**Kick-off: tracked robot chassis**

Builders of small fire-fighting, spraying and inspection robots keep asking us for a ready-made base. We will sell them an electric chassis on two rubber tracks, steered by driving the tracks at different speeds, without any working equipment on it. We expect to build 120 a year. It is a middle-priced product: sturdy and repairable, but not a showpiece.

What it must do:

- Carry 200 kg of equipment on top, with its mass centre up to 75 mm above the mounting face.
- Drive at up to 3 km/h and turn on the spot, on tarmac too.
- Climb and descend 12 degree ramps fully loaded. It may go slower there.
- Stop from full speed within 0.5 m on level ground. An emergency stop, at any moment in permitted use, must cut the drive, hold the machine and not tip it over.
- Pass a 900 mm doorway. Length at most 1,200 mm, height without equipment at most 700 mm, mass at most 180 kg.
- Stand fully loaded with 100 mm clear under the hull.
- Run on 48 V with 2 kW of drive power, for at least 30 minutes at that full power.
- Work outdoors in rain and mud, with the electrics protected to IP55.

What it must fit:

- Tall equipment has a base with six M6 screws on an 80 mm circle. Its hoses and leads need a 120 mm opening, centred 110 mm ahead of that circle.
- Low equipment has four M8 screws on a 200 mm square.
- Equipment draws 24 V at 1 A and talks over CAN or RS-485.

Users must be able to retension the tracks from the side with a spanner. Processes, suppliers and the split between made and bought parts are open.

The designer's answer:

**What the loads come to**

I budget 140 kg for the chassis, but adding up the pieces points to about 161 kg. I size for the heavier figure, so 361 kg laden.

- A 12 degree ramp needs 361 × 9.81 × sin 12° = 736 N.
- Turning on the spot is harder. With 500 mm of track on the ground, a friction of 0.8 and tracks 650 mm apart, each track must pull 0.8 × 3,541 × 500 / 4 / 650 = 545 N.
- At the sprocket's 124 mm pitch radius that is 68 N m a side. The ramp adds 46 N m.

I set 100 N m a sprocket as rated torque and 200 N m as peak.

**Keeping a tall load upright in an emergency stop**

I allow the equipment's centre to sit 85 mm above the roof, so 702 mm up. With the chassis centred near 280 mm (an estimate), the whole centres at about 514 mm, midway along the ground contact. Standing still it tips at atan(250/514) = 26 degrees.

A sudden stop is worse. At 3 km/h the machine holds 125 J. On a 5 degree slope, tipping takes about 133 J, so on rigid wheels full speed just holds there, even if all the energy goes into tipping. The springs let the nose dip, so this needs a test. At 15 degrees only about 37 J is left, and 0.3 m/s brings 16 J. 
Full speed up to 5 degrees, falling to 0.3 m/s at 15, would leave 8 J to spare at 5 degrees, and one degree of dip uses it up. At 15 degrees the machine rolls free for up to 50 ms before the brakes grip, and gains 0.13 m/s, which would make 33 J of the 37. So the controller reads the tilt, and lowers the speed evenly from 0.83 m/s on level ground to 0.1 m/s at 15 degrees. That gives 0.59 m/s and 63 J at 5 degrees and, with the free roll, about 9 J at 15.

Creeping on at 0.1 m/s, the machine could be tipped by a late brake from about 19.5 degrees. At 17 degrees tipping takes 25 J and the stop brings 11 J, which leaves room for about 3 degrees of dip. There the controller halts the machine and keeps its brakes on, and it has to be winched off. The same limits hold with any load.

**A sealed hull under an open cover**

The roof needs a 120 mm opening, so sealing the outer cover is hopeless. I seal a deck on the hull instead, and let the cover only shield what lies under it: filters, sockets, an antenna and the stop switch's wiring.

Bolting tall equipment straight to the deck would lower it by 176 mm, but the cover would then need a hole as large as the equipment. An aluminium stand therefore carries it at roof height, and the 1.2 mm cover is only clamped in between. Low equipment takes the stand's place, on four sealed M8 nuts.

A whip antenna in the roof opening would stand in the way of hoses and leads. Its socket on the deck therefore carries only a cap, and the whip comes in the box with a lead, to go on top of the equipment. Without equipment it screws straight on the socket.

Two 40 × 40 × 3 aluminium angles run under the stand's feet. Each foot screw brings 490 N, 107 mm from the rib's end. That is 52 N m on a section modulus of 1,240 mm³, or 42 MPa, without counting the deck. A stop at 0.8 g adds 200 × 0.8 × 9.81 × 0.261 / 0.4 = 1,020 N to each front screw, which brings it to about 130 MPa. 6063-T6 yields at about 170 MPa, but at about 65 beside welds, so the edge ribs and their joints are still to be worked out.

**Why the motors lie lengthwise**

Both sprockets share one axis. A motor with brake is 230 mm long, the reducer 106 mm wide and its pad 11.5 mm thick: 347 mm a side if they lie across. The hull has 233 mm a side, and would have only 283 mm if I used the whole 900 mm doorway. So each motor points forward from a right-angle reducer.

At 40:1, 3,000 rpm gives 75 rpm and 3.5 km/h, which the driver limits to 3. The rated 100 N m needs 100 / (40 × 0.92) = 2.7 N m, and a 1 kW motor gives 3.2. Its 4 N m spring brake holds 160 N m a sprocket, against 46 on the ramp.

**Keeping track pull out of the reducer**

The sprocket's shaft runs in two 6206 bearings in its own housing, bolted to a steel pad in the hull side. I estimate the peak track load at 3.7 kN.

- The outer bearing sees 3.7 × 81 / 37 = 8.1 kN, below its static rating of about 11 kN.
- Bending in the 30 mm shaft there is 3,700 × 44 / 2,651 = 61 MPa. Where the hub's keyway starts, counted as 26 mm, it is 3,700 × 35 / 1,725 = 75 MPa.
- The 25 mm tail, counted as 21 mm because of its keyway, carries 200 N m at about 110 MPa in shear.

With bending and torque together, the hub's keyway sees 125 MPa and the tail 190, or 250 and 380 with the notches counted double. Heat-treated 42CrMo4 yields at about 750 MPa and takes both; fatigue must still be worked out.

**Six sprung stations and a rocking idler**

Rigid wheels would lift the whole machine over each stone, with a tall load on top. I use three sprung wheel pairs a side. The middle and rear ones hang on 134 mm trailing arms.

The idler could stand on the hull. I put it on the front arm, which becomes a rocker: a kerb that strikes the idler then pushes it back and up against the shock. At rest, track tension pulls on this rocker about 190 mm above its pivot and 150 mm below it, so most of it cancels.

In a skid turn, each of the six stations carries about 590 N and slides sideways with 470 N, up to 172 mm below the pivot. That puts 81 N m into the 30 mm pin, which steps down to 25 and 20 mm for its two bearings: 53 MPa at the first step. Bumps add to that, and so does the track's pull on the front pin, which I must work out before release.

The shocks are bought with a soft spring in series with a stiff one. The soft one carries the empty chassis, and closes under the payload.

**Retensioning between two discs**

The idler's axle block slides in a square tube and rests on an M12 screw that a spanner reaches from the side. The block has 45 mm of travel. There is no room between the discs to tighten a lock nut, so a nylon strip in the thread holds the screw. It runs from 8 to 40 mm under the head, which keeps it in the plate's thread over the whole range of a tensioned track.

**Making 120 a year without moulds**

- **Hull:** laser-cut and bent steel, 3 mm at the sides and 2.5 mm at front, floor and rear, welded. 8 mm doublers back the arm pins. Bores that must line up are cut once each side is welded.
- **Arms:** rectangular steel tube, with turned bosses bored after welding.
- **Wheels and sprockets:** cast nylon, turned or milled. Moulding would need a tool for each size. Aluminium inserts hold the wheel bearings, since nylon swells when wet.
- **Cover:** 1.2 mm steel in three bent pieces, screwed together and powder coated.
- **Bought:** tracks, shocks, motors, reducers, bearings and all electrical units except the controller board.

**Power, stop and heat**

The battery is 48 V, 35 Ah. Its current runs through an 80 A fuse, the red stop switch and a contactor to the two-channel driver. The switch also opens the 24 V feed of contactor and brakes, so the brakes fall in even while the motors still generate.

The cover's cables run in clips to one plug in the rear opening. Pulling it stops the machine in the same way. Sockets sit on a fixed ledge behind the deck, so few cables hang on the lid.

Drives and brakes lose about 400 W at rated torque. A filter fan moves 60 m³/h, which alone would warm by 20 K; the hull's skin takes part of the heat. A plastic duct leads the warm air out at the rear, away from the fan.

**Building and servicing it**

1. Lower the geared motors in and screw them to their pads. Push in the shaft cartridges from outside, and fit the sprockets.
2. Bolt on the pins, then the arms with their inner wheels and shocks, then the shock brackets and top rollers.
3. With the take-up back the track has 58 mm of slack. Lift it over sprocket and top roller, and add the outer wheels.
4. Fit the battery and the bridge that clamps it and carries the electrics. Wire up, and plug the battery in last.
5. Close the deck, and fit duct, stand and cover.

A track change needs the take-up back, and the outer road wheels and idler off.

**Check against the brief**

- **Payload, 200 kg:** to be load tested, with hard stops and bumps; the static sums leave room, except that front pins and edge ribs aren't worked out.
- **3 km/h and turning on the spot:** met on paper; 68 N m needed, plus the tracks' own losses, of 100.
- **12 degree ramp, laden:** met for torque and holding, at about 0.25 m/s with the speed falling evenly from level ground.
- **Stop within 0.5 m:** a commanded stop at 1 m/s² takes 0.35 m. The emergency stop is to be tested.
- **No tipping:** not met yet where a ramp begins. To be tested before release, laden and tethered, with the springs and the brakes' delay, also just as it noses down a ramp at full speed, before the controller has slowed it, and creeping at 17 degrees, where the controller halts it. If an edge drops it at once past about 19.5 degrees, a late brake can still tip it. Nosing onto 12 degrees at full speed, it brings 125 J against the 60 J that tip it. Both cases stay open: a sensor that slows it before a ramp and halts it before a steeper edge, or a gentler emergency brake, must be designed first.
- **Size:** met. 800 wide, 626 high over the screw heads, and 1,045 long, or 1,055 with the take-up out.
- **Mass, 180 kg:** about 161 kg by estimate, over my own budget; to be weighed.
- **Clearance, 100 mm:** met; 120 empty and about 114 laden. With all springs fully compressed it briefly falls below 100.
- **48 V, 2 kW, 30 minutes:** met for the battery; 35 Ah / 47 A, with the 24 V loads, gives 45 minutes. The heat in the closed hull is to be tested.
- **IP55:** to be tested. It covers the hull, the switch and the plugs, not the space under the cover.
- **Equipment interfaces:** met for the screws, and for 24 V, CAN and RS-485 on one socket; the 24 V converter gives 5 A for a total of about 3.2 A. The clear 120 mm opening is missed: the stand's front leg slopes forward under its rear edge, by 8 mm at the top and about 30 mm at the deck, and must stand upright further back.
- **Retensioning from the side:** met.
- **Cost:** not costed.

Weak spots still open:

- The 200 N m peak exceeds the reducer's 180 N m rating, and the 92 A peak exceeds the 80 A fuse, so the driver's limit must come down from 2 × 45 to 2 × 38 A, for 169 N m and 78 A.
- The take-up screw can be wound right out, and a spare needs the same special strip. The model has no stop against winding it out yet; it needs one.
- The steel cover screens the radio. Equipment that covers the roof opening must carry one antenna on top, and the range is unmeasured; that has to be done before sale.

design.py (build123d, millimetres) builds the pieces and their assembly, and ends with product, the parts list, where each made piece names the folder of its shop programs. Its other words: bodies: what moves as one, the first standing still; joins: how the copies of a body hold; joints: a tree, each at 0 in the pose drawn; flexible: thin and springy; stops: copies that meet at the end of a range; loops: pins that close a linkage; couples: gears, screws, belts and cables; followers: pushed along until they touch; rolls: how it runs on the floor; springs: their two ends; cables: drawn only; order: each copy with the way it comes from, and how far; show: about six seconds of the product at work; along: threaded on before the wire is fixed; bends: pressed aside as the other moves; carries: the load of its use; yearly: how many are made in a year; spec: the ratings, loads, sizes and flows of such a product; drives: what moves each axis; tools: tool points with their payload. Part 1 of 4:

FILE: design.py
"""Tracked robot chassis: 48 V skid-steer base on two rubber tracks. x runs to its left, y to its rear, z up."""
from collections import defaultdict, namedtuple
from contextlib import contextmanager
from itertools import combinations
from math import acos, atan2, cos, degrees, dist, pi, radians, sin, sqrt, tan

from build123d import *


# ---- Track and the axes that it runs round, as (y, z)
TRACK_X, TRACK_W, TRACK_PITCH, LINKS = 325, 150, 60, 39
BELT_T, BELT_EDGE, TREAD_H, GUIDE_H, FIRST_LINK, SEAM_AT, SEAM_H = 20, 7, 15, 20, 10, 12, 1.2
BLOCK_DRAFT, FAN_RIBS, FAN_PITCH, FAN_RIB, EDGE_MARKS, EDGE_MARK = 5.5, 5, (1.7, 3.8), 0.7, (-7, -3, 3, 7), 0.8  # ribs on the blocks' ends, and notches in the belt's edge
ROAD_D, IDLER_D, ROLLER_D = 120, 170, 100
ROAD_Z = TREAD_H + BELT_T + ROAD_D / 2
SPROCKET, ROLLER, IDLER, FRONT_AXLE = (388, 196), (-23, 306), (-393, 255), (-280, ROAD_Z)
FRONT_PIVOT, MIDDLE_PIVOT, REAR_PIVOT = (-212, 172), (-121, 163), (105, 163)
TEETH, ROOT_D, TIP_D, TOOTH_ROOT_W, TOOTH_TIP_W, TOOTH_FILLET, SPROCKET_T = 13, 218, 253, 19, 10, 4.5, 20
CORD_DEPTH = TEETH * TRACK_PITCH / (2 * pi) - ROOT_D / 2

# ---- Hull
HULL_HALF, HULL_T, BELLY_T, HULL_R = 236, 3, 2.5, 3
HULL_FRONT, HULL_BACK, HULL_TAIL, HULL_TOP, FLOOR = -414, 383, 475, 433, 120
NOSE_Z, CHIN_Y, SHOULDER_Z, TAIL_Z = 245, -303, 395, 298
INSIDE, FLOOR_TOP = HULL_HALF - HULL_T, FLOOR + BELLY_T
DOUBLER_T, PAD_BLANK, PAD_SKIM, PAD_D, PAD_FOOT, PAD_RECESS, PAD_CHAMFER = 8, 12, 0.5, 138, 70, 3.5, 0.6
PAD_T = PAD_BLANK - PAD_SKIM
DOUBLER_OUTLINE = [(-244, FLOOR_TOP), (-89, FLOOR_TOP), (-89, 200), (-40, 226), (30, 196), (73, 192), (73, FLOOR_TOP), (137, FLOOR_TOP), (137, 192), (192, 192), (192, 292),
                   (40, 306), (9, 338), (-55, 338), (-90, 316), (-200, 316), (-200, 226), (-244, 204)]
DOUBLER_WINDOWS = [[(-140, 200), (-112, 200), (-112, 216), (-58, 246), (-58, 294), (-140, 294)], [(-36, 246), (48, 210), (48, 284), (12, 284), (0, 270), (-36, 270)],
                   [(105, 206), (132, 206), (132, 280), (105, 280)], [(-180, 140), (-153, 140), (-153, 216), (-180, 216)]]
RIM_W, RIM_T, RIM_LONG = 20, 5, 740
RIM_SHORT, LEDGE_Y = 2 * (INSIDE - RIM_W), HULL_FRONT + BELLY_T + RIM_LONG
CROSS_LEG, CROSS_T, BAY_Y, BAY_L = 40, 3, -145, 286  # cross members and the battery bay between them
FLOOR_RIB_H, FLOOR_RIB_T, FLOOR_RIB_XS = 20, 5, (-90, 0, 90)
TRAY_T, TRAY_LIP, TRAY_PLAY, TRAY_Z, TRAY_WINDOW = 1, 40, 1.5, FLOOR_TOP + FLOOR_RIB_H, (70, 240)
DECK_T, DECK_GAP, GASKET_T, DECK_SPACER_D = 4, 4, 6, 10
RIB_LEG, RIB_T, RIB_L, RIB_SPREAD, EDGE_RIB_H, EDGE_RIB_L = 40, 3, 414, 176, 30, 690
DECK_Y, DECK_L, DECK_W, DECK_Z = LEDGE_Y - RIM_LONG / 2, RIM_LONG, 2 * INSIDE, HULL_TOP + DECK_GAP
RIM_LONG_HOLES, RIM_SHORT_HOLES = [-340, -170, 0, 170, 340], [-75, 75]
DECK_HOLES = [(s * (INSIDE - RIM_W / 2), DECK_Y + y) for s in (1, -1) for y in RIM_LONG_HOLES] + [
    (x, DECK_Y + s * (DECK_L - RIM_W) / 2) for s in (1, -1) for x in RIM_SHORT_HOLES]
DECK_TOP = DECK_Z + DECK_T
INTAKE, OUTLET, FAN_CUT, FAN_SCREWS, FAN_HOOD, FAN_HOOD_H, FAN_DEPTH = (0, -315), (-93, 230), 115, 130, 150, 30, 42  # air in at the front and out at the rear
DUCT_W, DUCT_H, DUCT_T, DUCT_FOOT, DUCT_END, DUCT_GAP = 176, 85, 1.5, 20, HULL_BACK - 1, 0.3  # from the outlet to the right half of the rear opening
DUCT_HOLES = [(OUTLET[0] + a * (DUCT_W / 2 + 12), OUTLET[1] + b * 60) for a in (-1, 1) for b in (-1, 1)]
FAN_HOLES = [(a * FAN_SCREWS / 2, b * FAN_SCREWS / 2) for a in (-1, 1) for b in (-1, 1)]
SOCKET_ROW, SOCKET_TAIL, SOCKET_PLAY = 353, 16, 0.4  # on the ledge behind the deck
HATCH_ANTENNA, ANTENNA_THREAD = (0, -220), 16  # the second antenna's lead screws on a capped socket in the deck, within reach of the hatch
TNC_D, TNC_PITCH, TNC_GRIP, TNC_TOP = 11.1, 0.907, 8, 14  # TNC coaxial thread, 7/16-28 UNEF
SOCKETS = {"Loom socket": (58, 32), "Charge socket": (16, 16), "Payload socket": (-28, 16), "Antenna": (-60, ANTENNA_THREAD)}  # x, thread; all within the rear opening

# ---- Cover
COVER_T, COVER_R, FLANGE_W, SCREW_EDGE, SLOPE_EDGE = 1.2, 1.5, 25, 14, 10.5
REST_W, REST_H, REST_L, REST_YS = 20, 20, 40, (-296, 214)  # tabs that stand on the deck
RIVET_NUT_D, RIVET_NUT_HEAD, COATS = 9, 1.5, 0.15  # the skirt has play round the hull, and is screwed down on the heads of rivet nuts
COVER_PLAY = RIVET_NUT_HEAD + COATS
COVER_INSIDE, COVER_OUT = HULL_HALF + COVER_PLAY, COVER_PLAY + COVER_T
COVER_HALF, COVER_FRONT, COVER_BACK = HULL_HALF + COVER_OUT, HULL_FRONT - COVER_OUT, HULL_BACK + COVER_OUT
SKIRT_Z, CREASE_Z, ROOF_Z, ROOF_HALF, ROOF_FRONT, ROOF_BACK = 398, 541, 617, 216, -298, 122
LEAN = atan2(COVER_HALF - ROOF_HALF, ROOF_Z - CREASE_Z)
BEND_LAND = 3  # the sloping edges run out square into the roof's bends
LOW_SCREW_Z, CORNER_SCREW_Z, HIGH_SCREW_Z, SKIRT_SCREW_YS, END_SCREW_X = 411, 416, 517, (-198, 68), 122
NOSE_SCREWS, TAIL_SCREWS, NOSE_ROOF_XS, TAIL_ROOF_XS, ROOF_EDGE = (37, 120), (84, 172, 256), (-183, -11, 11, 183), (-147, -11, 11, 147), 15
HATCH_Y, HATCH_D, MOUNT_Y, MOUNT_PCD, MOUNT_D = -182, 120, -72, 80, 7
OPENING_W, OPENING_TOP, OPENING_R, LEAD_HOLE, LEAD_HOLE_D = 170, 535, 25, (147, 154), 16
KNOB_Y, SOCKET_Y, FITTING_Z, KNOB_D, KNOB_OUT, KNOB_PUSH, KNOB_SCREWS, SOCKET_D, SOCKET_SQUARE = -21, 65, 576, 58, 56, 8, 48, 27, 28

# ---- Payload stand, under the six holes of the roof
PAYLOAD_SQUARE, PAYLOAD_FLANGE, PAYLOAD_FLANGE_T, PAYLOAD_BORE = 200, 100, 10, 50
STAND_T, STAND_R, STAND_TOP, STAND_SPREAD, STAND_BASE, STAND_WEB_X, STAND_WINDOW = 3, 4, 116, 156, 230, 46, 60
STAND_H = ROOF_Z - COVER_T - PAYLOAD_FLANGE_T - DECK_TOP
PAYLOAD_HOLES = [(a * PAYLOAD_SQUARE / 2, b * PAYLOAD_SQUARE / 2) for a in (-1, 1) for b in (-1, 1)]
PAYLOAD_NUTS = [(x, MOUNT_Y + y) for x, y in PAYLOAD_HOLES]

# ---- Swing arms, shocks and brackets
ARM_W, ARM_H, TUBE_T, TUBE_R, ARM_L, ARM_OVER = 50, 40, 2.5, 5, 134, 24
ARM_SLOPE = -degrees(atan2(MIDDLE_PIVOT[1] - ROAD_Z, sqrt(ARM_L ** 2 - (MIDDLE_PIVOT[1] - ROAD_Z) ** 2)))
SPAR_SLOPE, VENT_D = 185, 4
BOSS_D, BOSS_WAIST, BOSS_L, BOSS_COLLAR = 60, 56, 70, 6
SLEEVE_D, SLEEVE_L, AXLE_D, JOURNAL_D, END_PLAY = 28, 68, 20, 19.98, 1
END_TAP, END_DRILL, DRILL_POINT = 22, 27, 0.6  # M10 in the ends of axles and pins
FLANGE_D, FLANGE_T, FLANGE_PCD, SPIGOT_D, SPIGOT_L, STEM_D = 66, 8, 48, 25, 11, 30
SPIGOT_SEAL_AT, SPIGOT_SEAL_ROOT, SEAL_LEAD, SEAL_LEAD_ANGLE = 7, 22, 1, 30
PIVOT_SEAT, ROOT_SEAT, DRIVE_SEAT, ROOT_JOURNAL_D, JOURNAL_R, STEM_R = 41.98, 46.98, 61.97, 24.98, 0.6, 2
EAR_T, EAR_GAP, EYE_W, EYE_D, BUSH_D, EAR_RISE, EAR_NOSE = 5, 24, 23.6, 8.4, 12, {"Tall ear": 37, "Short ear": 32}, 11
SHOCK_L, SHOCK_OUT, COLLAR_AT, SEAT_AT, COIL_D = 120, 8, 34, 98, 33
# Each main coil stands on a soft tender spring of flat wire, which carries the empty chassis at the height drawn and closes under a payload.
# The middle shock loses leverage as its arm rises: its main coil is the stiffest, and its buffer meets while the wheel's force still grows.
Shock = namedtuple("Shock", "stroke wire turns tender_t tender_gap free soft firm")  # stroke inward; free length of both springs; N/mm with the tender open and closed
SHOCKS = {"Front shock": Shock(22, 6.5, 4.5, 1.5, 3, 78, 7.6, 140), "Middle shock": Shock(15, 7.5, 4, 2.5, 1.5, 75, 29, 290), "Shock": Shock(22, 6.5, 4.5, 2.5, 3, 78, 26, 140)}
TENDER_W, TENDER_TURNS, COIL_RING, COIL_RING_T, GLAND_AT, PISTON_T = 6, 3, (25.2, 41), 1.5, 58, 5  # the ring between the springs slides on the body
POST, FOOT_W, FOOT_H, FOOT_T, FOOT_BOLTS, TOP_EYE, TOP_NOSE = 40, 50, 88, 8, (26, 66), (35, -7), 13
POST_L = TRACK_X + EAR_GAP / 2 - HULL_HALF - FOOT_T
TAKEUP, TAKEUP_PLATE_T, TAKEUP_OUT, TAKEUP_BACK = 50, 12, 10, 35
JACK_L, JACK_PITCH, JACK_RISE = 65, 1.75, 10  # M12 take-up screw: its head stands behind the idler's rim and above the shock
BLOCK, BLOCK_L, BLOCK_R, IDLER_SPACER_D, SLOT_W = 44.4, 44, 3, 26, 26.4
TAKEUP_FRONT, TAKEUP_REAR = BLOCK_L / 2 + TAKEUP_OUT, BLOCK_L / 2 + TAKEUP_BACK
# A tensioned track has the idler within TAKEUP_OUT of its drawn place. Over all of that the screw's locking strip, measured from under its head, fills the plate's thread
STRIP_FROM = JACK_L - TAKEUP_BACK - TAKEUP_PLATE_T - TAKEUP_OUT
STRIP_TO = JACK_L - TAKEUP_BACK + TAKEUP_OUT

# ---- Wheels, measured across from the middle of the track
WHEEL_IN, WHEEL_RIM, WHEEL_HUB, ROAD_HUB_D, IDLER_HUB_D, HUB_BLEND, WHEEL_BORE = 28, 60, 68, 72, 102, 5, 41
# Each bearing sits in a metal insert, whose knurl bites 0.4 a side into the nylon and so still grips when that is warm and has taken up water
WHEEL_SEAT, INSERT_D, INSERT_SEAT, INSERT_KNURL = 46.97, 53, 52.94, 0.4
ROLLER_RIM, ROLLER_HUB, ROLLER_WAIST, ROLLER_BEARING = 56, 62, 57, 56
B6004, B6005, B6204, B6206 = (20, 42, 12, 27), (25, 47, 12, 32), (20, 47, 14, 28.6), (30, 62, 16, 40)  # bore, outside, width, inner ring
CLIP42, CLIP47, CLIP62 = (44.5, 1.75, 1.85), (49.5, 1.75, 1.85), (65, 2, 2.15)  # DIN 472: groove diameter, thickness, groove width
WHEEL_BEARING, PIVOT_BEARING = SLEEVE_L / 2 + 2 * B6204[2], BOSS_L / 2 - B6004[2]
BEARING_SUNK, ROLLER_INSERT_Z = WHEEL_HUB - WHEEL_BEARING, ROLLER_BEARING - B6204[2]

# ---- Drive, measured from the middle of the hull
HUB_D, HUB_T, HUB_PCD, HUB_BARREL, HUB_FACE, SPROCKET_CHAMFER = 105, 8, 75, 45, TRACK_X + SPROCKET_T / 2, 0.6
CLAMP_D, CLAMP_BORE, CLAMP_T, CAP_D, CAP_T, HUB_SLEEVE_D = 96, 54, 10, 36, 6, 16
HOUSING_D, HOUSING_FLANGE, HOUSING_T, HOUSING_SPIGOT, HOUSING_BORE, HOUSING_START, HOUSING_END = 76, 122, 14, 70, 54, 225, 302
HOUSING_SEAT, SEAT_D = INSIDE - PAD_SKIM, HOUSING_FLANGE + 1  # the flange lies on the pad's machined face, through the side plate
FACE_SEAL_D, O_RING_W, O_RING_DEPTH, SEAL_W, INNER_BEARING_X, OUTER_BEARING_X = 112, 2.65, 1.5, 7, 236, 273
HUB_START = OUTER_BEARING_X + B6206[2]
SHAFT_D, SHAFT_TAIL_D, SHAFT_COLLAR, SHAFT_START, SHAFT_END, CENTRE_D = 30, 25, 38, 120, HUB_FACE - CAP_T - END_PLAY, 6
SHAFT_SEAT, SHAFT_NOSE, SHAFT_TAIL = SHAFT_D + 0.01, SHAFT_D - 0.02, SHAFT_TAIL_D - 0.06  # k6 under the bearings, g6 under the hub, e7 in the reducer
KEY_W, KEY_H, KEY_DEPTH, TAIL_KEY, HUB_KEY = 8, 7, 4, (170, 70), (308, 36)  # DIN 6885 A: middle, length
REDUCER_W, REDUCER_PILOT, HOLLOW_L, REDUCER_PCD, REDUCER_TAP, INPUT_RISE, INPUT_FACE, RATIO = 106, 80, 112, 95, 14, 63, 105, 40  # size 063 right-angle reducer
LOW_HEAD_D, LOW_HEAD_H, SINK_D, SINK_DEPTH = 13, 5, 14, 5.3  # DIN 7984 M8, and its counterbore
REDUCER_X = INSIDE - PAD_T - REDUCER_W / 2
MOTOR_FLANGE, MOTOR_BOLTS, MOTOR_L, BRAKE_L, MOTOR_BOX_AT, MOTOR_SOCKET_Z = 110, 92, 180, 50, 75, 70

# ---- Electrics
BATTERY, PAD_FREE, PAD_FITTED, PAD_SIZE, PAD_SPREAD = (260, 270, 150), 10, 7, (220, 30), 180
BATTERY_Z, BRIDGE_T, BRIDGE_R, BRIDGE_W, BRIDGE_FOOT, BRIDGE_SCREW_X = TRAY_Z + TRAY_T, 3, 4, 330, 38, 70
BRIDGE_WINDOW = (250, 70)
SHELF_Z, CROSS_TOP = BATTERY_Z + BATTERY[2] + PAD_FITTED + BRIDGE_T, FLOOR_TOP + CROSS_LEG
BRIDGE_SCREW_Y = BAY_L / 2 + 25
DRIVER_AT, FUSE_AT, CONTACTOR_AT, CONVERTER_AT, BOARD_AT, RECEIVER_AT = (0, -75), (140, -205), (75, -230), (-30, -240), (-110, -215), (-142, -70)
BRANCH_AT, RELAY_AT, RESISTOR_AT = (28, -230), (22, -163), (-14, -170)
DRIVER_HOLES = [(x, y) for x in (-102, 102) for y in (-45, 45)]
FUSE_HOLES, CONTACTOR_HOLES, RESISTOR_HOLES = [(0, -50), (0, 50)], [(0, -33), (0, 33)], [(0, -20), (0, 20)]
CONVERTER_HOLES, RECEIVER_HOLES, BRANCH_HOLES, RELAY_HOLES = [(0, -32), (0, 32)], [(0, -28), (0, 28)], [(0, -30), (0, 30)], [(0, -20), (0, 20)]
BOARD_W, BOARD_L, BOARD_T, BOARD_R, BOARD_RISE = 84, 110, 1.6, 3, 7
BOARD_HOLES = [(x, y) for x in (-37, 37) for y in (-50, 50)]
BOARD_PLUGS = {"supply": (20, -46), "contactor": (4, -46), "payload": (-17, -46), "stop loop": (35, 27), "fan": (-35, -26),
               "left brake": (24, 46), "right brake": (10, 46), "driver": (-6, 46), "receiver": (-22, 46)}
SHELF_NUTS = [(at[0] + x, at[1] + y) for at, holes in (
    (DRIVER_AT, DRIVER_HOLES), (FUSE_AT, FUSE_HOLES), (CONTACTOR_AT, CONTACTOR_HOLES), (RESISTOR_AT, RESISTOR_HOLES),
    (CONVERTER_AT, CONVERTER_HOLES), (RECEIVER_AT, RECEIVER_HOLES), (BRANCH_AT, BRANCH_HOLES), (RELAY_AT, RELAY_HOLES)) for x, y in holes]
POWER_D, MOTOR_CABLE_D = 8, 13  # 10 mm2 single core; 3 x 6 mm2 screened
CLIP_W, CLIP_RISE, CLIP_X, SHELF_CLIP_YS = 11, 5, -118.5, (-90, -20)
LOOM_CLIP_W, LOOM_RISE, LOOM_PITCH, WALL_CLIP_YS, WALL_CLIP_Z, COVER_CLIP_YS, COVER_CLIP_Z = 25, 6, 8.2, (230, -20), 380, (130, 250), 520
SHELF_POSTS = [(BOARD_AT[0] + x, BOARD_AT[1] + y) for x, y in BOARD_HOLES]
M4_CLEAR, M6_CLEAR, M6_WIDE, M8_CLEAR, M10_CLEAR, M8_CLINCH, M6_CLINCH, M4_CLINCH, M3_STANDOFF = 4.5, 6.6, 7.5, 9, 10.5, 10.5, 8.7, 5.4, 4.2
BASE, TOP, ROUND = (Align.CENTER, Align.CENTER, Align.MIN), (Align.CENTER, Align.CENTER, Align.MAX), "round"


# ---------------------------------------------------------------- Layout worked out from the sizes
def step(point, angle, along, aside=0):
    """The point that lies so far along the direction, and so far to its left."""
    c, s = cos(radians(angle)), sin(radians(angle))
    return (point[0] + along * c - aside * s, point[1] + along * s + aside * c)


def heading(a, b):
    return degrees(atan2(b[1] - a[1], b[0] - a[0]))


def circle_of(pcd, count, first=0, centre=(0, 0)):
    return [step(centre, first + k * 360 / count, pcd / 2) for k in range(count)]


class Station:
    """One sprung wheel pair. hand is 1 for an arm that trails and -1 for one that leads."""

    def __init__(self, name, pivot, slope, hand, ear, ear_at, shock_slope, bracket_slope, bracket_hand, shock="Shock"):
        self.name, self.pivot, self.slope, self.hand, self.ear = name, pivot, slope, hand, ear
        self.shock, self.stroke = shock, SHOCKS[shock].stroke
        self.shock_slope, self.bracket_slope, self.bracket_hand = shock_slope, bracket_slope, bracket_hand
        self.axle = step(pivot, slope, ARM_L) if hand > 0 else FRONT_AXLE
        self.low_eye = step(pivot, slope, ear_at, hand * EAR_RISE[ear])
        self.top_eye = step(self.low_eye, shock_slope, SHOCK_L)
        self.post = step(self.top_eye, bracket_slope, -TOP_EYE[0], -bracket_hand * TOP_EYE[1])
        self.foot_bolts = [step(self.post, bracket_slope, a * FOOT_BOLTS[0] / 2, b * FOOT_BOLTS[1] / 2) for a in (1, -1) for b in (1, -1)]

    def rise(self, stroke):
        """Degrees that the arm rises as the shock shortens by that stroke."""
        a, b = dist(self.pivot, self.low_eye), dist(self.pivot, self.top_eye)
        spread = lambda length: degrees(acos((a * a + b * b - length * length) / (2 * a * b)))
        return round(spread(SHOCK_L) - spread(SHOCK_L - stroke), 2)


STATIONS = [Station("front", FRONT_PIVOT, SPAR_SLOPE, -1, "Tall ear", 95, 31, 180, -1, "Front shock"),
            Station("middle", MIDDLE_PIVOT, ARM_SLOPE, 1, "Tall ear", 82, 52, 180, -1, "Middle shock"),
            Station("rear", REAR_PIVOT, ARM_SLOPE, 1, "Short ear", 138, 110, -8, 1)]
STUBS = [FRONT_PIVOT, MIDDLE_PIVOT, REAR_PIVOT, ROLLER]
SIDE_BOLTS = [p for stub in STUBS for p in circle_of(FLANGE_PCD, 4, 45, stub)] + [p for st in STATIONS for p in st.foot_bolts]
SKIRT_SCREWS = [(COVER_FRONT + SCREW_EDGE, CORNER_SCREW_Z), *[(y, LOW_SCREW_Z) for y in SKIRT_SCREW_YS], (COVER_BACK - SCREW_EDGE, CORNER_SCREW_Z)]
ROCKER_SLOPE = heading(FRONT_AXLE, IDLER)
ROCKER_L = dist(FRONT_AXLE, IDLER) - TAKEUP / 2 / sin(radians(ROCKER_SLOPE))
SPAR_ANGLE = SPAR_SLOPE - ROCKER_SLOPE
SPAR_L = (dist(FRONT_AXLE, FRONT_PIVOT) * sin(radians(ROCKER_SLOPE - heading(FRONT_AXLE, FRONT_PIVOT))) - ARM_H / 2) / sin(radians(SPAR_ANGLE))

LOOP = [(FRONT_AXLE, ROAD_D / 2), (STATIONS[2].axle, ROAD_D / 2), (SPROCKET, ROOT_D / 2), (ROLLER, ROLLER_D / 2), (IDLER, IDLER_D / 2)]
RUNS = [(a, ra, b, rb, heading(a, b) - degrees(acos((ra - rb) / dist(a, b)))) for (a, ra), (b, rb) in zip(LOOP, LOOP[1:] + LOOP[:1])]
WRAPS = [(after[4] - run[4]) % 360 for run, after in zip(RUNS, RUNS[1:] + RUNS[:1])]
CORD_L = sum(sqrt(dist(a, b) ** 2 - (ra - rb) ** 2) + radians(wrap) * (rb + CORD_DEPTH) for (a, ra, b, rb, _), wrap in zip(RUNS, WRAPS))


def on_track(link):
    """The point of the belt's inner face at that link, and the way that is outward there."""
    s = (FIRST_LINK + link * CORD_L / LINKS) % CORD_L
    for (a, ra, b, rb, out), wrap in zip(RUNS, WRAPS):
        straight = sqrt(dist(a, b) ** 2 - (ra - rb) ** 2)
        if s <= straight:
            return step(a, out, ra, s), out
        turned = degrees((s - straight) / (rb + CORD_DEPTH))
        if turned <= wrap:
            return step(b, out + turned, rb), out + turned
        s -= straight + radians(wrap) * (rb + CORD_DEPTH)


MESH_LINK, KEY_TOOTH = 15.5, 5  # a drive pocket that lies on the sprocket, and the teeth from there to the key
TOOTH_ANGLE = on_track(MESH_LINK)[1] + KEY_TOOTH * 360 / TEETH

ACROSS = Vector(1, 0, 0)


def facing(origin, way, x_dir=None):
    return Location(Plane(origin, x_dir=x_dir, z_dir=way))


def across(x, point=(0, 0), angle=0, hand=1):
    """A place on an axis across the vehicle: its own z points to the left (hand 1) or right, its own x along the angle."""
    return facing((x, *point), (hand, 0, 0), (0, *step((0, 0), angle, 1)))


def on_lean(side, y, z, depth=0):
    """A place on the leaning part of the cover's side, with its own z outward."""
    out = Vector(side * cos(LEAN), 0, sin(LEAN))
    return facing(Vector(side * (COVER_HALF - (z - CREASE_Z) * tan(LEAN)), y, z) - out * depth, out, (0, side, 0))


def under_slope(end, roof_end, along, below):
    """y and z of a point on the leaning side, so far up the slope from the crease and so far below its edge."""
    top = (roof_end, (ROOF_Z - CREASE_Z) / cos(LEAN))
    y, up = step((end, 0), heading((end, 0), top), along, below if end > 0 else -below)
    return y, CREASE_Z + up * cos(LEAN)


def end_screws(end, roof_end, on_slope, on_roof):
    """Where the shell is screwed to the nose or the tail: places on its outer face."""
    inward = -1 if end > 0 else 1
    return ([across(s * COVER_HALF, (end + inward * SCREW_EDGE, HIGH_SCREW_Z), 0, s) for s in (1, -1)]
            + [on_lean(s, *under_slope(end, roof_end, along, SLOPE_EDGE)) for s in (1, -1) for along in on_slope]
            + [Pos(x, roof_end + inward * ROOF_EDGE, ROOF_Z) for x in on_roof])


NOSE_FIXINGS = end_screws(COVER_FRONT, ROOF_FRONT, NOSE_SCREWS, NOSE_ROOF_XS)
TAIL_FIXINGS = end_screws(COVER_BACK, ROOF_BACK, TAIL_SCREWS, TAIL_ROOF_XS)
SIDE_FIXINGS = [across(s * COVER_HALF, p, 0, s) for s in (1, -1) for p in SKIRT_SCREWS]
FRONT_FIXINGS = [facing((s * END_SCREW_X, COVER_FRONT, LOW_SCREW_Z), (0, -1, 0)) for s in (1, -1)]
BACK_FIXINGS = [facing((s * END_SCREW_X, COVER_BACK, LOW_SCREW_Z), (0, 1, 0)) for s in (1, -1)]
MOUNT_HOLES = circle_of(MOUNT_PCD, 6, 30)
KNOB_PLACE, SOCKET_PLACE = on_lean(1, KNOB_Y, FITTING_Z), on_lean(1, SOCKET_Y, FITTING_Z)


# ---------------------------------------------------------------- Modelling helpers
def corners_at(shape, *points):
    return [min(shape.vertices(), key=lambda v: dist((v.X, v.Y), p)) for p in points]


def turned(*points):
    """Half section for a revolve about z. A point is (diameter, z), (diameter, z, chamfer) or (diameter, z, radius, ROUND)."""
    sharp, outline = [Vector(p[0] / 2, p[1]) for p in points], []
    for k, p in enumerate(points):
        near = (sharp[k - 1], sharp[(k + 1) % len(sharp)])
        outline += [sharp[k] + (n - sharp[k]).normalized() * p[2] for n in near] if len(p) == 3 else [sharp[k]]
    face = Face(Wire.make_polygon([(v.X, 0, v.Y) for v in outline]))
    for d, z, radius, _ in (p for p in points if len(p) == 4):
        face = face.fillet_2d(radius, [face.vertices().sort_by_distance((d / 2, 0, z))[0]])
    return face


def tapped_end(thread, core, end):
    """The part of a half section that runs into a blind thread in the end face."""
    return [(thread, end, 0.5), (thread, end - END_TAP), (core, end - END_TAP), (core, end - END_DRILL), (0, end - END_DRILL - core / 2 * DRILL_POINT)]


def seal_groove(d, root, at):
    """The part of a half section that runs through the groove for an O-ring."""
    return [(d, at - O_RING_W / 2), (root, at - O_RING_W / 2), (root, at + O_RING_W / 2), (d, at + O_RING_W / 2)]


def shifted(points, amounts):
    """A polygon whose edge k has moved to its left by amounts[k]."""
    lines = [(step(a, heading(a, b), 0, d), heading(a, b)) for a, b, d in zip(points, points[1:] + points[:1], amounts)]
    return [step(p, u, dist(p, q) * sin(radians(v - heading(p, q))) / sin(radians(v - u))) for (p, u), (q, v) in zip(lines[-1:] + lines, lines)]


def bent_section(points, t, r):
    """Section of a bent sheet that lies to the left of the line through the points."""
    ways = [heading(a, b) for a, b in zip(points, points[1:])]
    turns = [(b - a + 180) % 360 - 180 for a, b in zip(ways, ways[1:])]
    other = [step(p, way, -t * tan(radians(turn / 2)), t) for p, way, turn in zip(points, ways[:1] + ways, [0, *turns, 0])]
    with BuildSketch() as section:
        Polygon(*points, *other[::-1], align=None)
        for p, q, turn in zip(points[1:], other[1:], turns):
            fillet(corners_at(section, p), r + t * (turn > 0))
            fillet(corners_at(section, q), r + t * (turn < 0))
    return section.sketch


def folded(panels, inside, t=COVER_T, r=COVER_R):
    """Walls and bends of a sheet piece. A panel is the corners of its outer face; two panels are bent where their edges meet."""
    planes, flats, bends = [], [], []
    for panel in panels:
        normal = Face(Wire.make_polygon(panel)).normal_at()
        way = 1 if normal.dot(Vector(panel[0]) - Vector(inside)) > 0 else -1
        planes.append(Plane(panel[0], z_dir=normal * way))
        flats.append([tuple(planes[-1].to_local_coords(Vector(p)))[:2] for p in panel[::way]])
    edge = lambda i, k: [planes[i].from_local_coords(flats[i][(k + n) % len(flats[i])]) for n in (0, 1)]
    setbacks = [[0] * len(flat) for flat in flats]
    for (i, k), (j, n) in combinations([(i, k) for i, flat in enumerate(flats) for k in range(len(flat))], 2):
        (a, b), ends = edge(i, k), edge(j, n)
        way = (b - a).normalized()
        low, high = sorted((p - a).dot(way) for p in ends)
        if i != j and all((p - a).cross(way).length < 1e-3 for p in ends) and min(high, (b - a).length) - max(low, 0) > t:
            angle = planes[i].z_dir.get_angle(planes[j].z_dir)
            setbacks[i][k] = setbacks[j][n] = (r + t) * tan(radians(angle / 2))
            bends.append((i, k, j, n, way, angle))
    flats = [shifted(flat, back) for flat, back in zip(flats, setbacks)]
    solids = [Solid.extrude(Face(Wire.make_polygon([plane.from_local_coords(p) for p in flat])), plane.z_dir * -t) for plane, flat in zip(planes, flats)]
    for i, k, j, n, way, angle in bends:
        start, down = edge(i, k)[0], -planes[i].z_dir
        a, b = (start + way * d for d in sorted((p - start).dot(way) for p in edge(i, k) + edge(j, n))[1:3])
        solids.append(Solid.revolve(Face(Wire.make_polygon([a, b, b + down * t, a + down * t])), angle, Axis(a + down * (r + t), way)))
    return solids[0].fuse(*solids[1:]).clean()


def pierce(places, d, reach=7):
    """Holes through the sheet at those places."""
    with Locations(*places):
        Cylinder(d / 2, 2 * reach, mode=Mode.SUBTRACT)


def tube_section(w, h):
    with BuildSketch() as section:
        RectangleRounded(w, h, TUBE_R)
        RectangleRounded(w - 2 * TUBE_T, h - 2 * TUBE_T, TUBE_R - TUBE_T, mode=Mode.SUBTRACT)
    return section.sketch


def angle_section(leg, t):
    return Face(Wire.make_polygon([(0, 0), (leg, 0), (leg, t), (t, t), (t, leg), (0, leg)]))


def ear_outline(corners, eye, nose):
    """A plate whose outline runs through the corners and round the nose at its eye."""
    first, last = (step(eye, heading(eye, p) + turn * degrees(acos(nose / dist(eye, p))), nose) for p, turn in ((corners[-1], 1), (corners[0], -1)))
    with BuildSketch() as outline:
        with BuildLine():
            Polyline(last, *corners, first)
            TangentArc(first, last, tangent=Vector(first) - Vector(corners[-1]))
        make_face()
        with Locations(eye):
            Circle(EYE_D / 2, mode=Mode.SUBTRACT)
    return outline.sketch


def ring(bore, outside, length, edge=0):
    cut = (edge,) if edge else ()
    with BuildPart() as part:
        revolve(turned((bore, 0, *cut), (outside, 0, *cut), (outside, length, *cut), (bore, length, *cut)), Axis.Z)
    return part.part


# ---------------------------------------------------------------- Hull weldment
HULL_OUTLINE = [(HULL_FRONT, HULL_TOP), (HULL_FRONT, NOSE_Z), (CHIN_Y, FLOOR), (HULL_TAIL, FLOOR), (HULL_TAIL, TAIL_Z), (HULL_BACK, SHOULDER_Z), (HULL_BACK, HULL_TOP)]
DRIVE_BOLTS, REDUCER_BOLTS = circle_of(REDUCER_PCD, 4, 45), circle_of(REDUCER_PCD, 2)


def make_side_plate():
    with BuildPart() as part:
        with BuildSketch() as plate:
            Polygon(*HULL_OUTLINE, align=None)
            fillet(corners_at(plate, *HULL_OUTLINE[1:3], HULL_OUTLINE[4], HULL_OUTLINE[6]), HULL_R + BELLY_T)
            fillet(corners_at(plate, HULL_OUTLINE[5]), HULL_R)
            with Locations(*STUBS):
                Circle(SPIGOT_D / 2 + SEAL_LEAD + 0.5, mode=Mode.SUBTRACT)
            with Locations(SPROCKET):
                Circle(SEAT_D / 2 + 0.5, mode=Mode.SUBTRACT)
            with Locations(*SIDE_BOLTS):
                Circle(M8_CLEAR / 2, mode=Mode.SUBTRACT)
            with Locations(*SKIRT_SCREWS):
                Circle(RIVET_NUT_D / 2, mode=Mode.SUBTRACT)
        extrude(amount=HULL_T / 2, both=True)
    return part.part


def make_side_doubler(machined=True):  # backs the pins and brackets, and stands on the floor; seal welded along all its edges
    with BuildPart() as part:
        with BuildSketch() as plate:
            Polygon(*DOUBLER_OUTLINE, align=None)
            for window in DOUBLER_WINDOWS:
                Polygon(*window, align=None, mode=Mode.SUBTRACT)
            fillet([v for v in plate.vertices() if v.Y > FLOOR_TOP + 1], 6)
        extrude(amount=DOUBLER_T / 2, both=True)
        with Locations(*STUBS):
            Hole(SPIGOT_D / 2)
        with Locations(*SIDE_BOLTS):
            Hole(4)
        if machined:  # lead-ins for the pins' O-rings, on both faces, since one piece serves both sides
            with Locations(*[Pos(*p) * face * Pos(0, 0, DOUBLER_T / 2) for p in STUBS for face in (Pos(), Rot(180, 0, 0))]):
                Cone(SPIGOT_D / 2, SPIGOT_D / 2 + SEAL_LEAD, SEAL_LEAD / tan(radians(SEAL_LEAD_ANGLE)), align=TOP, mode=Mode.SUBTRACT)
    return part.part


def make_drive_pad(machined=True):  # holds housing and reducer on one axis, between two parallel faces; z = 0 lies on the side plate
    with BuildPart() as part:
        with BuildSketch() as outline:
            Circle(PAD_D / 2)
            Rectangle(PAD_FOOT, SPROCKET[1] - FLOOR_TOP, align=(Align.CENTER, Align.MAX))
            fillet(outline.vertices().group_by(Axis.Y)[1], 6)
            Circle(HOUSING_SPIGOT / 2, mode=Mode.SUBTRACT)
        extrude(amount=PAD_T if machined else PAD_BLANK)
        if machined:
            revolve(turned((0, 0), (SEAT_D, 0), (SEAT_D, PAD_SKIM), (HOUSING_SPIGOT + 2 * PAD_CHAMFER, PAD_SKIM), (HOUSING_SPIGOT, PAD_SKIM + PAD_CHAMFER),
                           (0, PAD_SKIM + PAD_CHAMFER)), Axis.Z, mode=Mode.SUBTRACT)
            with Locations((0, 0, PAD_T)):
                Hole(REDUCER_PILOT / 2, PAD_RECESS)
            chamfer(part.faces().sort_by(Axis.Z)[-1].inner_wires()[0].edges(), PAD_CHAMFER)
            with Locations(*DRIVE_BOLTS, *REDUCER_BOLTS):
                Hole(M8_CLEAR / 2)
            with Locations(*REDUCER_BOLTS):
                Cylinder(SINK_D / 2, PAD_SKIM + SINK_DEPTH, align=BASE, mode=Mode.SUBTRACT)
    return part.part


def make_belly():
    with BuildPart() as part:
        extrude(Plane.YZ * bent_section([*HULL_OUTLINE[:3], (HULL_TAIL - BELLY_T, FLOOR)], BELLY_T, HULL_R), INSIDE, both=True)
        pierce(FRONT_FIXINGS, RIVET_NUT_D)
    return part.part


def make_rear_housing():  # its ledge takes all sockets but the second antenna's, so that few cables hang on the deck
    with BuildPart() as part:
        extrude(Plane.YZ * bent_section([*HULL_OUTLINE[3:], (LEDGE_Y, HULL_TOP)], BELLY_T, HULL_R), INSIDE, both=True)
        pierce(BACK_FIXINGS, RIVET_NUT_D)
        for x, thread in SOCKETS.values():
            pierce([Pos(x, SOCKET_ROW, HULL_TOP)], thread + SOCKET_PLAY)
    return part.part


def rim_bar(length, holes):
    with BuildPart() as part:
        Box(length, RIM_W, RIM_T)
        with Locations(*[(x, 0) for x in holes]):
            Hole(3)
    return part.part


def make_side_rim():
    return rim_bar(RIM_LONG, RIM_LONG_HOLES)


def make_end_rim():
    return rim_bar(RIM_SHORT, RIM_SHORT_HOLES)


def make_cross_member():
    with BuildPart() as part:
        extrude(Plane.YZ * angle_section(CROSS_LEG, CROSS_T), INSIDE, both=True)
        with Locations(*[(s * BRIDGE_SCREW_X, BRIDGE_SCREW_Y - BAY_L / 2) for s in (1, -1)]):
            Hole(M6_CLINCH / 2)
    return part.part


def make_floor_rib():  # stiffens the belly under the battery, and keeps a dent away from it
    with BuildPart() as part:
        Box(BAY_L, FLOOR_RIB_T, FLOOR_RIB_H)
    return part.part


def make_battery_tray():  # its end lips lie against the cross members; between the floor ribs it is open to the cooling air
    x, y, relief = BATTERY[0] / 2 + TRAY_PLAY + TRAY_T, BAY_L / 2, 6
    floor = [(a * dx, b * dy, 0) for a, b, way in ((1, 1, 1), (-1, 1, -1), (-1, -1, 1), (1, -1, -1)) for dx, dy in [(x, y - relief), (x - relief, y - relief), (x - relief, y)][::way]]
    lips = [[(s * x, b * (y - relief), z) for b, z in ((-1, 0), (1, 0), (1, TRAY_LIP), (-1, TRAY_LIP))] for s in (1, -1)]
    lips += [[(a * (x - relief), s * y, z) for a, z in ((-1, 0), (1, 0), (1, TRAY_LIP), (-1, TRAY_LIP))] for s in (1, -1)]
    with BuildPart() as part:
        add(folded([floor, *lips], (0, 0, TRAY_LIP / 2), TRAY_T, TRAY_T))
        with BuildSketch():
            with Locations(*[((a + b) / 2, 0) for a, b in zip(FLOOR_RIB_XS, FLOOR_RIB_XS[1:])]):
                RectangleRounded(*TRAY_WINDOW, 10)
        extrude(amount=TRAY_T, mode=Mode.SUBTRACT)
    return part.part


def make_deck():  # sealed lid that takes the payload
    with BuildPart() as part:
        with BuildSketch():
            with Locations((0, DECK_Y)):
                RectangleRounded(DECK_W, DECK_L, 6)
            with Locations(*DECK_HOLES):
                Circle(M6_CLEAR / 2, mode=Mode.SUBTRACT)
            with Locations(*PAYLOAD_NUTS):
                Circle(M8_CLINCH / 2, mode=Mode.SUBTRACT)
            with Locations(HATCH_ANTENNA):
                Circle((ANTENNA_THREAD + SOCKET_PLAY) / 2, mode=Mode.SUBTRACT)
            with Locations(*DUCT_HOLES):
                Circle(M4_CLINCH / 2, mode=Mode.SUBTRACT)
            with Locations(INTAKE, OUTLET):
                RectangleRounded(FAN_CUT, FAN_CUT, 5, mode=Mode.SUBTRACT)
                with Locations(*FAN_HOLES):
                    Circle(M4_CLEAR / 2, mode=Mode.SUBTRACT)
        extrude(amount=DECK_T)
    return part.part


def make_deck_rib():  # runs under a foot of the payload stand
    with BuildPart() as part:
        extrude(Plane.YZ * angle_section(RIB_LEG, RIB_T), RIB_L / 2, both=True)
    return part.part


def make_edge_rib():  # ties the ends of the deck's ribs, and leads their load to the spacers on the rim
    with BuildPart() as part:
        Box(EDGE_RIB_L, RIB_T, EDGE_RIB_H)
    return part.part


def make_deck_gasket():  # the spacers in its holes carry the deck, and leave it squeezed by a third
    with BuildPart() as part:
        with BuildSketch():
            with Locations((0, DECK_Y)):
                RectangleRounded(DECK_W, DECK_L, 6)
                RectangleRounded(DECK_W - 2 * RIM_W, DECK_L - 2 * RIM_W, 3, mode=Mode.SUBTRACT)
            with Locations(*DECK_HOLES):
                Circle(DECK_SPACER_D / 2, mode=Mode.SUBTRACT)
        extrude(amount=GASKET_T)
    return part.part


def make_air_duct():  # blows the warm air out through the rear opening; plastic, since an antenna stands in its mouth
    right, left, front, top = OUTLET[0] - DUCT_W / 2, OUTLET[0] + DUCT_W / 2, OUTLET[1] - DUCT_W / 2, DECK_TOP + DUCT_H
    low, notch, bend, lap = HULL_TOP + 1, DECK_TOP + 8, 2 * DUCT_T, DUCT_T + DUCT_GAP
    corner = lambda at, way: [(at + way * lap, top - bend - 2), (at + way * bend, top - bend - 2), (at + way * bend, top)]
    side = [(front + lap, DECK_TOP), *corner(front, 1), *corner(DUCT_END, -1)[::-1], (DUCT_END - lap, low), (LEDGE_Y + 2, low), (LEDGE_Y + 2, notch), (LEDGE_Y - 2, notch), (LEDGE_Y - 2, DECK_TOP)]
    panels = [[(right, front, top), (left, front, top), (left, DUCT_END, top), (right, DUCT_END, top)],
              [(x, front, z) for x, z in ((right + lap, DECK_TOP), *corner(right, 1), *corner(left, -1)[::-1], (left - lap, DECK_TOP))],
              [(x, DUCT_END, z) for x, z in ((right + lap, low), *corner(right, 1), (-OPENING_W / 2, top), (-OPENING_W / 2, low))]]
    with BuildPart() as part:
        add(folded(panels + [[(x, *p) for p in side] for x in (right, left)], (*OUTLET, DECK_TOP), DUCT_T, DUCT_T))
        for x, way in ((right, -1), (left, 1)):
            foot = [(x - way * DUCT_T, notch), (x - way * DUCT_T, DECK_TOP), (x + way * DUCT_FOOT, DECK_TOP)][::way]
            with Locations((x, front, DECK_TOP)):
                Box(2 * bend, 2 * (LEDGE_Y - front), notch - DECK_TOP, align=BASE, mode=Mode.SUBTRACT)
            extrude(Plane.XZ.offset(-front - lap) * bent_section(foot, DUCT_T, DUCT_T), LEDGE_Y - 2 - front - lap, (0, 1, 0))
        pierce([Pos(*p, DECK_TOP) for p in DUCT_HOLES], M4_CLEAR + 1)
    return part.part


# ---------------------------------------------------------------- Payload stand; z = 0 is the deck's top
STAND_LINE = [(-STAND_BASE / 2, 0), (-STAND_SPREAD / 2, 0), (-STAND_TOP / 2 + STAND_T, STAND_H - STAND_T),
              (STAND_TOP / 2 - STAND_T, STAND_H - STAND_T), (STAND_SPREAD / 2, 0), (STAND_BASE / 2, 0)]  # its underside


def make_stand_bow():
    straight = 20
    with BuildPart() as part:
        extrude(Plane.YZ * bent_section(STAND_LINE, STAND_T, STAND_R), STAND_BASE / 2, both=True)
        for s in (1, -1):
            outline = [(STAND_BASE / 2, straight), (STAND_TOP / 2, STAND_H - straight), (STAND_TOP / 2, STAND_H + straight), (STAND_BASE, STAND_H + straight), (STAND_BASE, straight)]
            with BuildSketch(Plane.XZ):
                Polygon(*[(s * x, z) for x, z in outline][::-s], align=None)
            extrude(amount=STAND_BASE, both=True, mode=Mode.SUBTRACT)
        pierce(PAYLOAD_HOLES, M8_CLEAR)
        pierce([Pos(*p, STAND_H) for p in MOUNT_HOLES], MOUNT_D)
        pierce([Pos(0, 0, STAND_H)], PAYLOAD_BORE)
    return part.part


def make_stand_web():  # braces the bow fore and aft
    with BuildPart() as part:
        with BuildSketch() as web:
            Polygon(*STAND_LINE[1:5][::-1], align=None)
            chamfer(web.vertices(), 6)
            with Locations((0, STAND_H / 2)):
                Circle(STAND_WINDOW / 2, mode=Mode.SUBTRACT)
        extrude(amount=STAND_T / 2, both=True)
    return part.part

def make_payload_flange():  # six M6 under the roof's holes
    with BuildPart() as part:
        with BuildSketch():
            RectangleRounded(PAYLOAD_FLANGE, PAYLOAD_FLANGE, 8)
            Circle(PAYLOAD_BORE / 2, mode=Mode.SUBTRACT)
        extrude(amount=PAYLOAD_FLANGE_T)
        with Locations(*MOUNT_HOLES):
            Hole(3)
    return part.part


# ---------------------------------------------------------------- Cover
COVER_MIDDLE = (0, 0, SKIRT_Z + 50)


def make_cover_shell():
    panels = [[(-ROOF_HALF, ROOF_FRONT, ROOF_Z), (ROOF_HALF, ROOF_FRONT, ROOF_Z), (ROOF_HALF, ROOF_BACK, ROOF_Z), (-ROOF_HALF, ROOF_BACK, ROOF_Z)]]
    for s in (1, -1):
        crease = [(s * COVER_HALF, COVER_FRONT, CREASE_Z), (s * COVER_HALF, COVER_BACK, CREASE_Z)]
        top, land = (s * ROOF_HALF, ROOF_Z), (s * (ROOF_HALF + BEND_LAND * sin(LEAN)), ROOF_Z - BEND_LAND * cos(LEAN))
        panels.append([*crease, *[(x, y, z) for (x, z), y in ((land, ROOF_BACK), (top, ROOF_BACK), (top, ROOF_FRONT), (land, ROOF_FRONT))]])
        panels.append([*crease, (s * COVER_HALF, COVER_BACK, SKIRT_Z), (s * COVER_HALF, COVER_FRONT, SKIRT_Z)])
    with BuildPart() as part:
        add(folded(panels, COVER_MIDDLE))
        pierce(NOSE_FIXINGS + TAIL_FIXINGS + SIDE_FIXINGS, M6_WIDE)
        pierce([Pos(0, HATCH_Y, ROOF_Z)], HATCH_D)
        pierce([Pos(x, MOUNT_Y + y, ROOF_Z) for x, y in MOUNT_HOLES], MOUNT_D)
        pierce([KNOB_PLACE], 20)
        pierce([KNOB_PLACE * Pos(s * KNOB_SCREWS / 2, 0) for s in (1, -1)], 5.5)
        pierce([SOCKET_PLACE], SOCKET_D)
        pierce([SOCKET_PLACE * at for at in GridLocations(SOCKET_SQUARE, SOCKET_SQUARE, 2, 2).local_locations], 3.4)
    return part.part


def end_panels(end, roof_end):
    """Wall, slope and flanges of the nose or the tail. The flanges lie against the inside of the shell, above the deck."""
    inward, lip_z = -1 if end > 0 else 1, ROOF_Z - COVER_T
    half = lambda z: COVER_HALF - (z - CREASE_Z) * tan(LEAN) - COVER_T / cos(LEAN)
    slope_y = lambda z: end + (roof_end - end) * (z - CREASE_Z) / (ROOF_Z - CREASE_Z)
    flange_z, relief = DECK_TOP + 14, 5
    wall = [(HULL_HALF, SKIRT_Z), (HULL_HALF, flange_z - relief), (HULL_HALF - relief, flange_z - relief), (HULL_HALF - relief, flange_z), (COVER_INSIDE, flange_z), (COVER_INSIDE, CREASE_Z)]
    panels = [[(x, end, z) for x, z in wall] + [(-x, end, z) for x, z in wall[::-1]],
              [(s * half(z), slope_y(z), z) for s, z in ((1, CREASE_Z), (1, lip_z), (-1, lip_z), (-1, CREASE_Z))],
              [(s * (ROOF_HALF - 12), y, lip_z) for s, y in ((1, slope_y(lip_z)), (1, roof_end + inward * 2 * ROOF_EDGE), (-1, roof_end + inward * 2 * ROOF_EDGE), (-1, slope_y(lip_z)))]]
    length = dist((end, 0), (roof_end, (ROOF_Z - CREASE_Z) / cos(LEAN)))
    run = FLANGE_W * length * cos(LEAN) / (ROOF_Z - CREASE_Z)
    low, high = CREASE_Z + 6, lip_z - 2
    for s in (1, -1):
        panels.append([(s * COVER_INSIDE, y, z) for y, z in ((end, flange_z), (end, CREASE_Z - 6), (end + inward * FLANGE_W, CREASE_Z - 6), (end + inward * FLANGE_W, flange_z))])
        corners = [(slope_y(low), low), (slope_y(high), high), under_slope(end, roof_end, length - 4, FLANGE_W),
                   (slope_y(CREASE_Z + 2) + inward * run, CREASE_Z + 2), (slope_y(low) + inward * 4, CREASE_Z + 2)]
        panels.append([(s * half(z), y, z) for y, z in corners])
    return panels


def make_nose_panel():
    with BuildPart() as part:
        add(folded(end_panels(COVER_FRONT, ROOF_FRONT), COVER_MIDDLE))
        pierce(NOSE_FIXINGS, M6_CLINCH, 4)
        pierce(FRONT_FIXINGS, M6_WIDE)
    return part.part


def make_tail_panel():
    fall = atan2(ROOF_Z - CREASE_Z, COVER_BACK - ROOF_BACK)
    with BuildPart() as part:
        add(folded(end_panels(COVER_BACK, ROOF_BACK), COVER_MIDDLE))
        with BuildSketch(Plane.XZ.offset(-COVER_BACK)):
            with Locations((0, OPENING_TOP)):
                RectangleRounded(OPENING_W, 2 * (OPENING_TOP - SKIRT_Z), OPENING_R, align=(Align.CENTER, Align.MAX))
        extrude(amount=2 * COVER_T, both=True, mode=Mode.SUBTRACT)
        pierce(TAIL_FIXINGS, M6_CLINCH, 4)
        pierce(BACK_FIXINGS, M6_WIDE)
        pierce([facing((*LEAD_HOLE, ROOF_Z - (LEAD_HOLE[1] - ROOF_BACK) * tan(fall)), (0, sin(fall), cos(fall)))], LEAD_HOLE_D)
    return part.part


def make_cover_rest():  # spot welded inside the shell; four of them carry the cover with its holes in line
    with BuildPart() as part:
        extrude(Plane.XZ * bent_section([(-REST_W, 0), (0, 0), (0, REST_H)], COVER_T, COVER_R), REST_L / 2, both=True)
    return part.part


# ---------------------------------------------------------------- Suspension
PIN_SHOULDER, PIN_STEP, PIN_END = (TRACK_X + x - HULL_HALF for x in (-BOSS_L / 2, PIVOT_BEARING, BOSS_L / 2 - END_PLAY))
ROLLER_SHOULDER, ROLLER_END = TRACK_X - ROLLER_BEARING - HULL_HALF, TRACK_X + ROLLER_BEARING - END_PLAY - HULL_HALF
AXLE_HALF = WHEEL_BEARING - END_PLAY


def flanged_stub(journals, end):
    """Stub axle; z = 0 is the face that lies on the hull. A journal is its diameter and the z of its shoulder."""
    spigot, steps, above = SPIGOT_D - 0.05, [], STEM_D
    for d, shoulder in journals:
        steps, above = steps + [(above, shoulder, 0.5), (d, shoulder, JOURNAL_R, ROUND)], d
    with BuildPart() as part:
        revolve(turned((0, -SPIGOT_L), (spigot, -SPIGOT_L, 1), *seal_groove(spigot, SPIGOT_SEAL_ROOT, -SPIGOT_SEAL_AT), (spigot, 0), (FLANGE_D, 0, 0.5), (FLANGE_D, FLANGE_T, 0.5),
                       (STEM_D, FLANGE_T, STEM_R, ROUND), *steps, (above, end, 1), *tapped_end(10, 8.5, end)), Axis.Z)
        with Locations(*circle_of(FLANGE_PCD, 4, 45)):
            Hole(M8_CLEAR / 2)
    return part.part


def make_pivot_pin():  # a 6005 at the root, where skid steering bends it most, and a 6004 at the tip
    return flanged_stub([(ROOT_JOURNAL_D, PIN_SHOULDER), (JOURNAL_D, PIN_STEP)], PIN_END)


def make_roller_axle():
    return flanged_stub([(JOURNAL_D, ROLLER_SHOULDER)], ROLLER_END)


def make_wheel_axle():
    half = [(JOURNAL_D, AXLE_HALF, 1), *tapped_end(10, 8.5, AXLE_HALF)]
    with BuildPart() as part:
        revolve(turned(*half, *[(d, -z, *cut) for d, z, *cut in half[::-1]]), Axis.Z)
    return part.part


def make_pivot_boss():  # its z points away from the hull
    end, seat, (groove_d, _, groove_w) = BOSS_L / 2, PIVOT_SEAT, CLIP42
    half = [(BOSS_WAIST, end - BOSS_COLLAR), (BOSS_D, end - BOSS_COLLAR), (BOSS_D, end, 0.8)]
    with BuildPart() as part:
        revolve(turned(*half, (seat, end, 0.6), (seat, PIVOT_BEARING), (groove_d, PIVOT_BEARING), (groove_d, PIVOT_BEARING - groove_w), (seat, PIVOT_BEARING - groove_w),
                       (seat, B6005[2] - end), (ROOT_SEAT, B6005[2] - end), (ROOT_SEAT, -end, 0.6), *[(d, -z, *cut) for d, z, *cut in half[::-1]]), Axis.Z)
    return part.part


def make_axle_sleeve():
    return ring(AXLE_D, SLEEVE_D, SLEEVE_L, 0.5)


COPE_START = sqrt((BOSS_WAIST / 2) ** 2 - (ARM_H / 2 - 1) ** 2)  # the cope leaves a land of 1 mm on top and bottom wall


def make_arm_tube():
    with BuildPart() as part:
        extrude(Plane.YZ.offset(COPE_START) * tube_section(ARM_H, ARM_W), ARM_L + ARM_OVER - COPE_START)
        Cylinder(BOSS_WAIST / 2, ARM_W, mode=Mode.SUBTRACT)
        with Locations((ARM_L, 0)):
            Hole(SLEEVE_D / 2 + 0.1)
    return part.part


def make_rocker_spar():
    with BuildPart() as part:
        extrude(Plane.YZ.offset(COPE_START) * tube_section(ARM_H, ARM_W), SPAR_L)
        split(bisect_by=Plane((SPAR_L, 0, 0), z_dir=step((0, 0), SPAR_ANGLE - 90, 1)), keep=Keep.BOTTOM)
        Cylinder(BOSS_WAIST / 2, ARM_W, mode=Mode.SUBTRACT)
        pierce([facing((SPAR_L / 2, -ARM_H / 2, 0), (0, -1, 0))], VENT_D)  # vent
    return part.part


def make_rocker_tube():
    with BuildPart() as part:
        extrude(Plane.YZ.offset(-ARM_OVER) * tube_section(ARM_H, ARM_W), ROCKER_L + 2 * ARM_OVER)
        split(bisect_by=Plane((ROCKER_L, 0, 0), z_dir=step((0, 0), 90 - ROCKER_SLOPE, 1)), keep=Keep.BOTTOM)
        Hole(SLEEVE_D / 2 + 0.1)
    return part.part


def make_takeup_tube():  # its bore is broached to size
    with BuildPart() as part:
        extrude(Plane.YZ.offset(-TAKEUP_FRONT) * tube_section(TAKEUP, TAKEUP), TAKEUP_FRONT + TAKEUP_REAR)
        with BuildSketch():
            with Locations(((TAKEUP_BACK - TAKEUP_OUT) / 2, 0)):
                SlotOverall(TAKEUP_OUT + TAKEUP_BACK + IDLER_SPACER_D, SLOT_W)
        extrude(amount=TAKEUP, both=True, mode=Mode.SUBTRACT)
    return part.part


def make_takeup_plate():
    with BuildPart() as part:
        with BuildSketch():
            RectangleRounded(TAKEUP, TAKEUP, TUBE_R)
        extrude(amount=TAKEUP_PLATE_T)
        with Locations((0, -JACK_RISE)):
            Hole(6)
    return part.part


def make_takeup_block():
    with BuildPart() as part:
        with BuildSketch(Plane.YZ):
            RectangleRounded(BLOCK, BLOCK, BLOCK_R)
        extrude(amount=BLOCK_L / 2, both=True)
        Hole(AXLE_D / 2)
        chamfer(part.faces().sort_by(Axis.Z)[-1].inner_wires()[0].edges(), 0.4)
    return part.part


def arm_ear(rise):
    foot = ARM_H / 2 - rise
    with BuildPart() as part:
        extrude(ear_outline([(-26, foot + 2), (-26, foot), (5, foot)], (0, 0), EAR_NOSE), EAR_T / 2, both=True)
    return part.part


def make_tall_ear():
    return arm_ear(EAR_RISE["Tall ear"])


def make_short_ear():
    return arm_ear(EAR_RISE["Short ear"])


def make_bracket_foot():
    with BuildPart() as part:
        with BuildSketch():
            RectangleRounded(FOOT_W, FOOT_H, 3)
            with GridLocations(*FOOT_BOLTS, 2, 2):
                Circle(M8_CLEAR / 2, mode=Mode.SUBTRACT)
            Circle(10, mode=Mode.SUBTRACT)  # vent
        extrude(amount=FOOT_T)
    return part.part


def make_bracket_post():
    with BuildPart() as part:
        extrude(tube_section(POST, POST), POST_L)
    return part.part


def make_outer_ear():
    with BuildPart() as part:
        extrude(ear_outline([(POST / 2 - 8, POST / 2), (-POST / 2, POST / 2), (-POST / 2, -POST / 2)], TOP_EYE, TOP_NOSE), EAR_T / 2, both=True)
    return part.part


def make_inner_ear():
    with BuildPart() as part:
        extrude(ear_outline([(POST / 2, POST / 2 - TUBE_R), (POST / 2, TUBE_R - POST / 2)], TOP_EYE, TOP_NOSE), EAR_T / 2, both=True)
    return part.part


ROLLER_SPACER = (20.2, 26, 2 * ROLLER_INSERT_Z)  # bore, outside, length
IDLER_SPACER = (20.2, IDLER_SPACER_D, (SLEEVE_L - BLOCK) / 2)
DRIVE_SPACER = (30.2, 38, OUTER_BEARING_X - INNER_BEARING_X - B6206[2])


def make_roller_spacer():
    return ring(*ROLLER_SPACER, 0.4)


def make_idler_spacer():
    return ring(*IDLER_SPACER, 0.4)


def make_drive_spacer():
    return ring(*DRIVE_SPACER, 0.4)
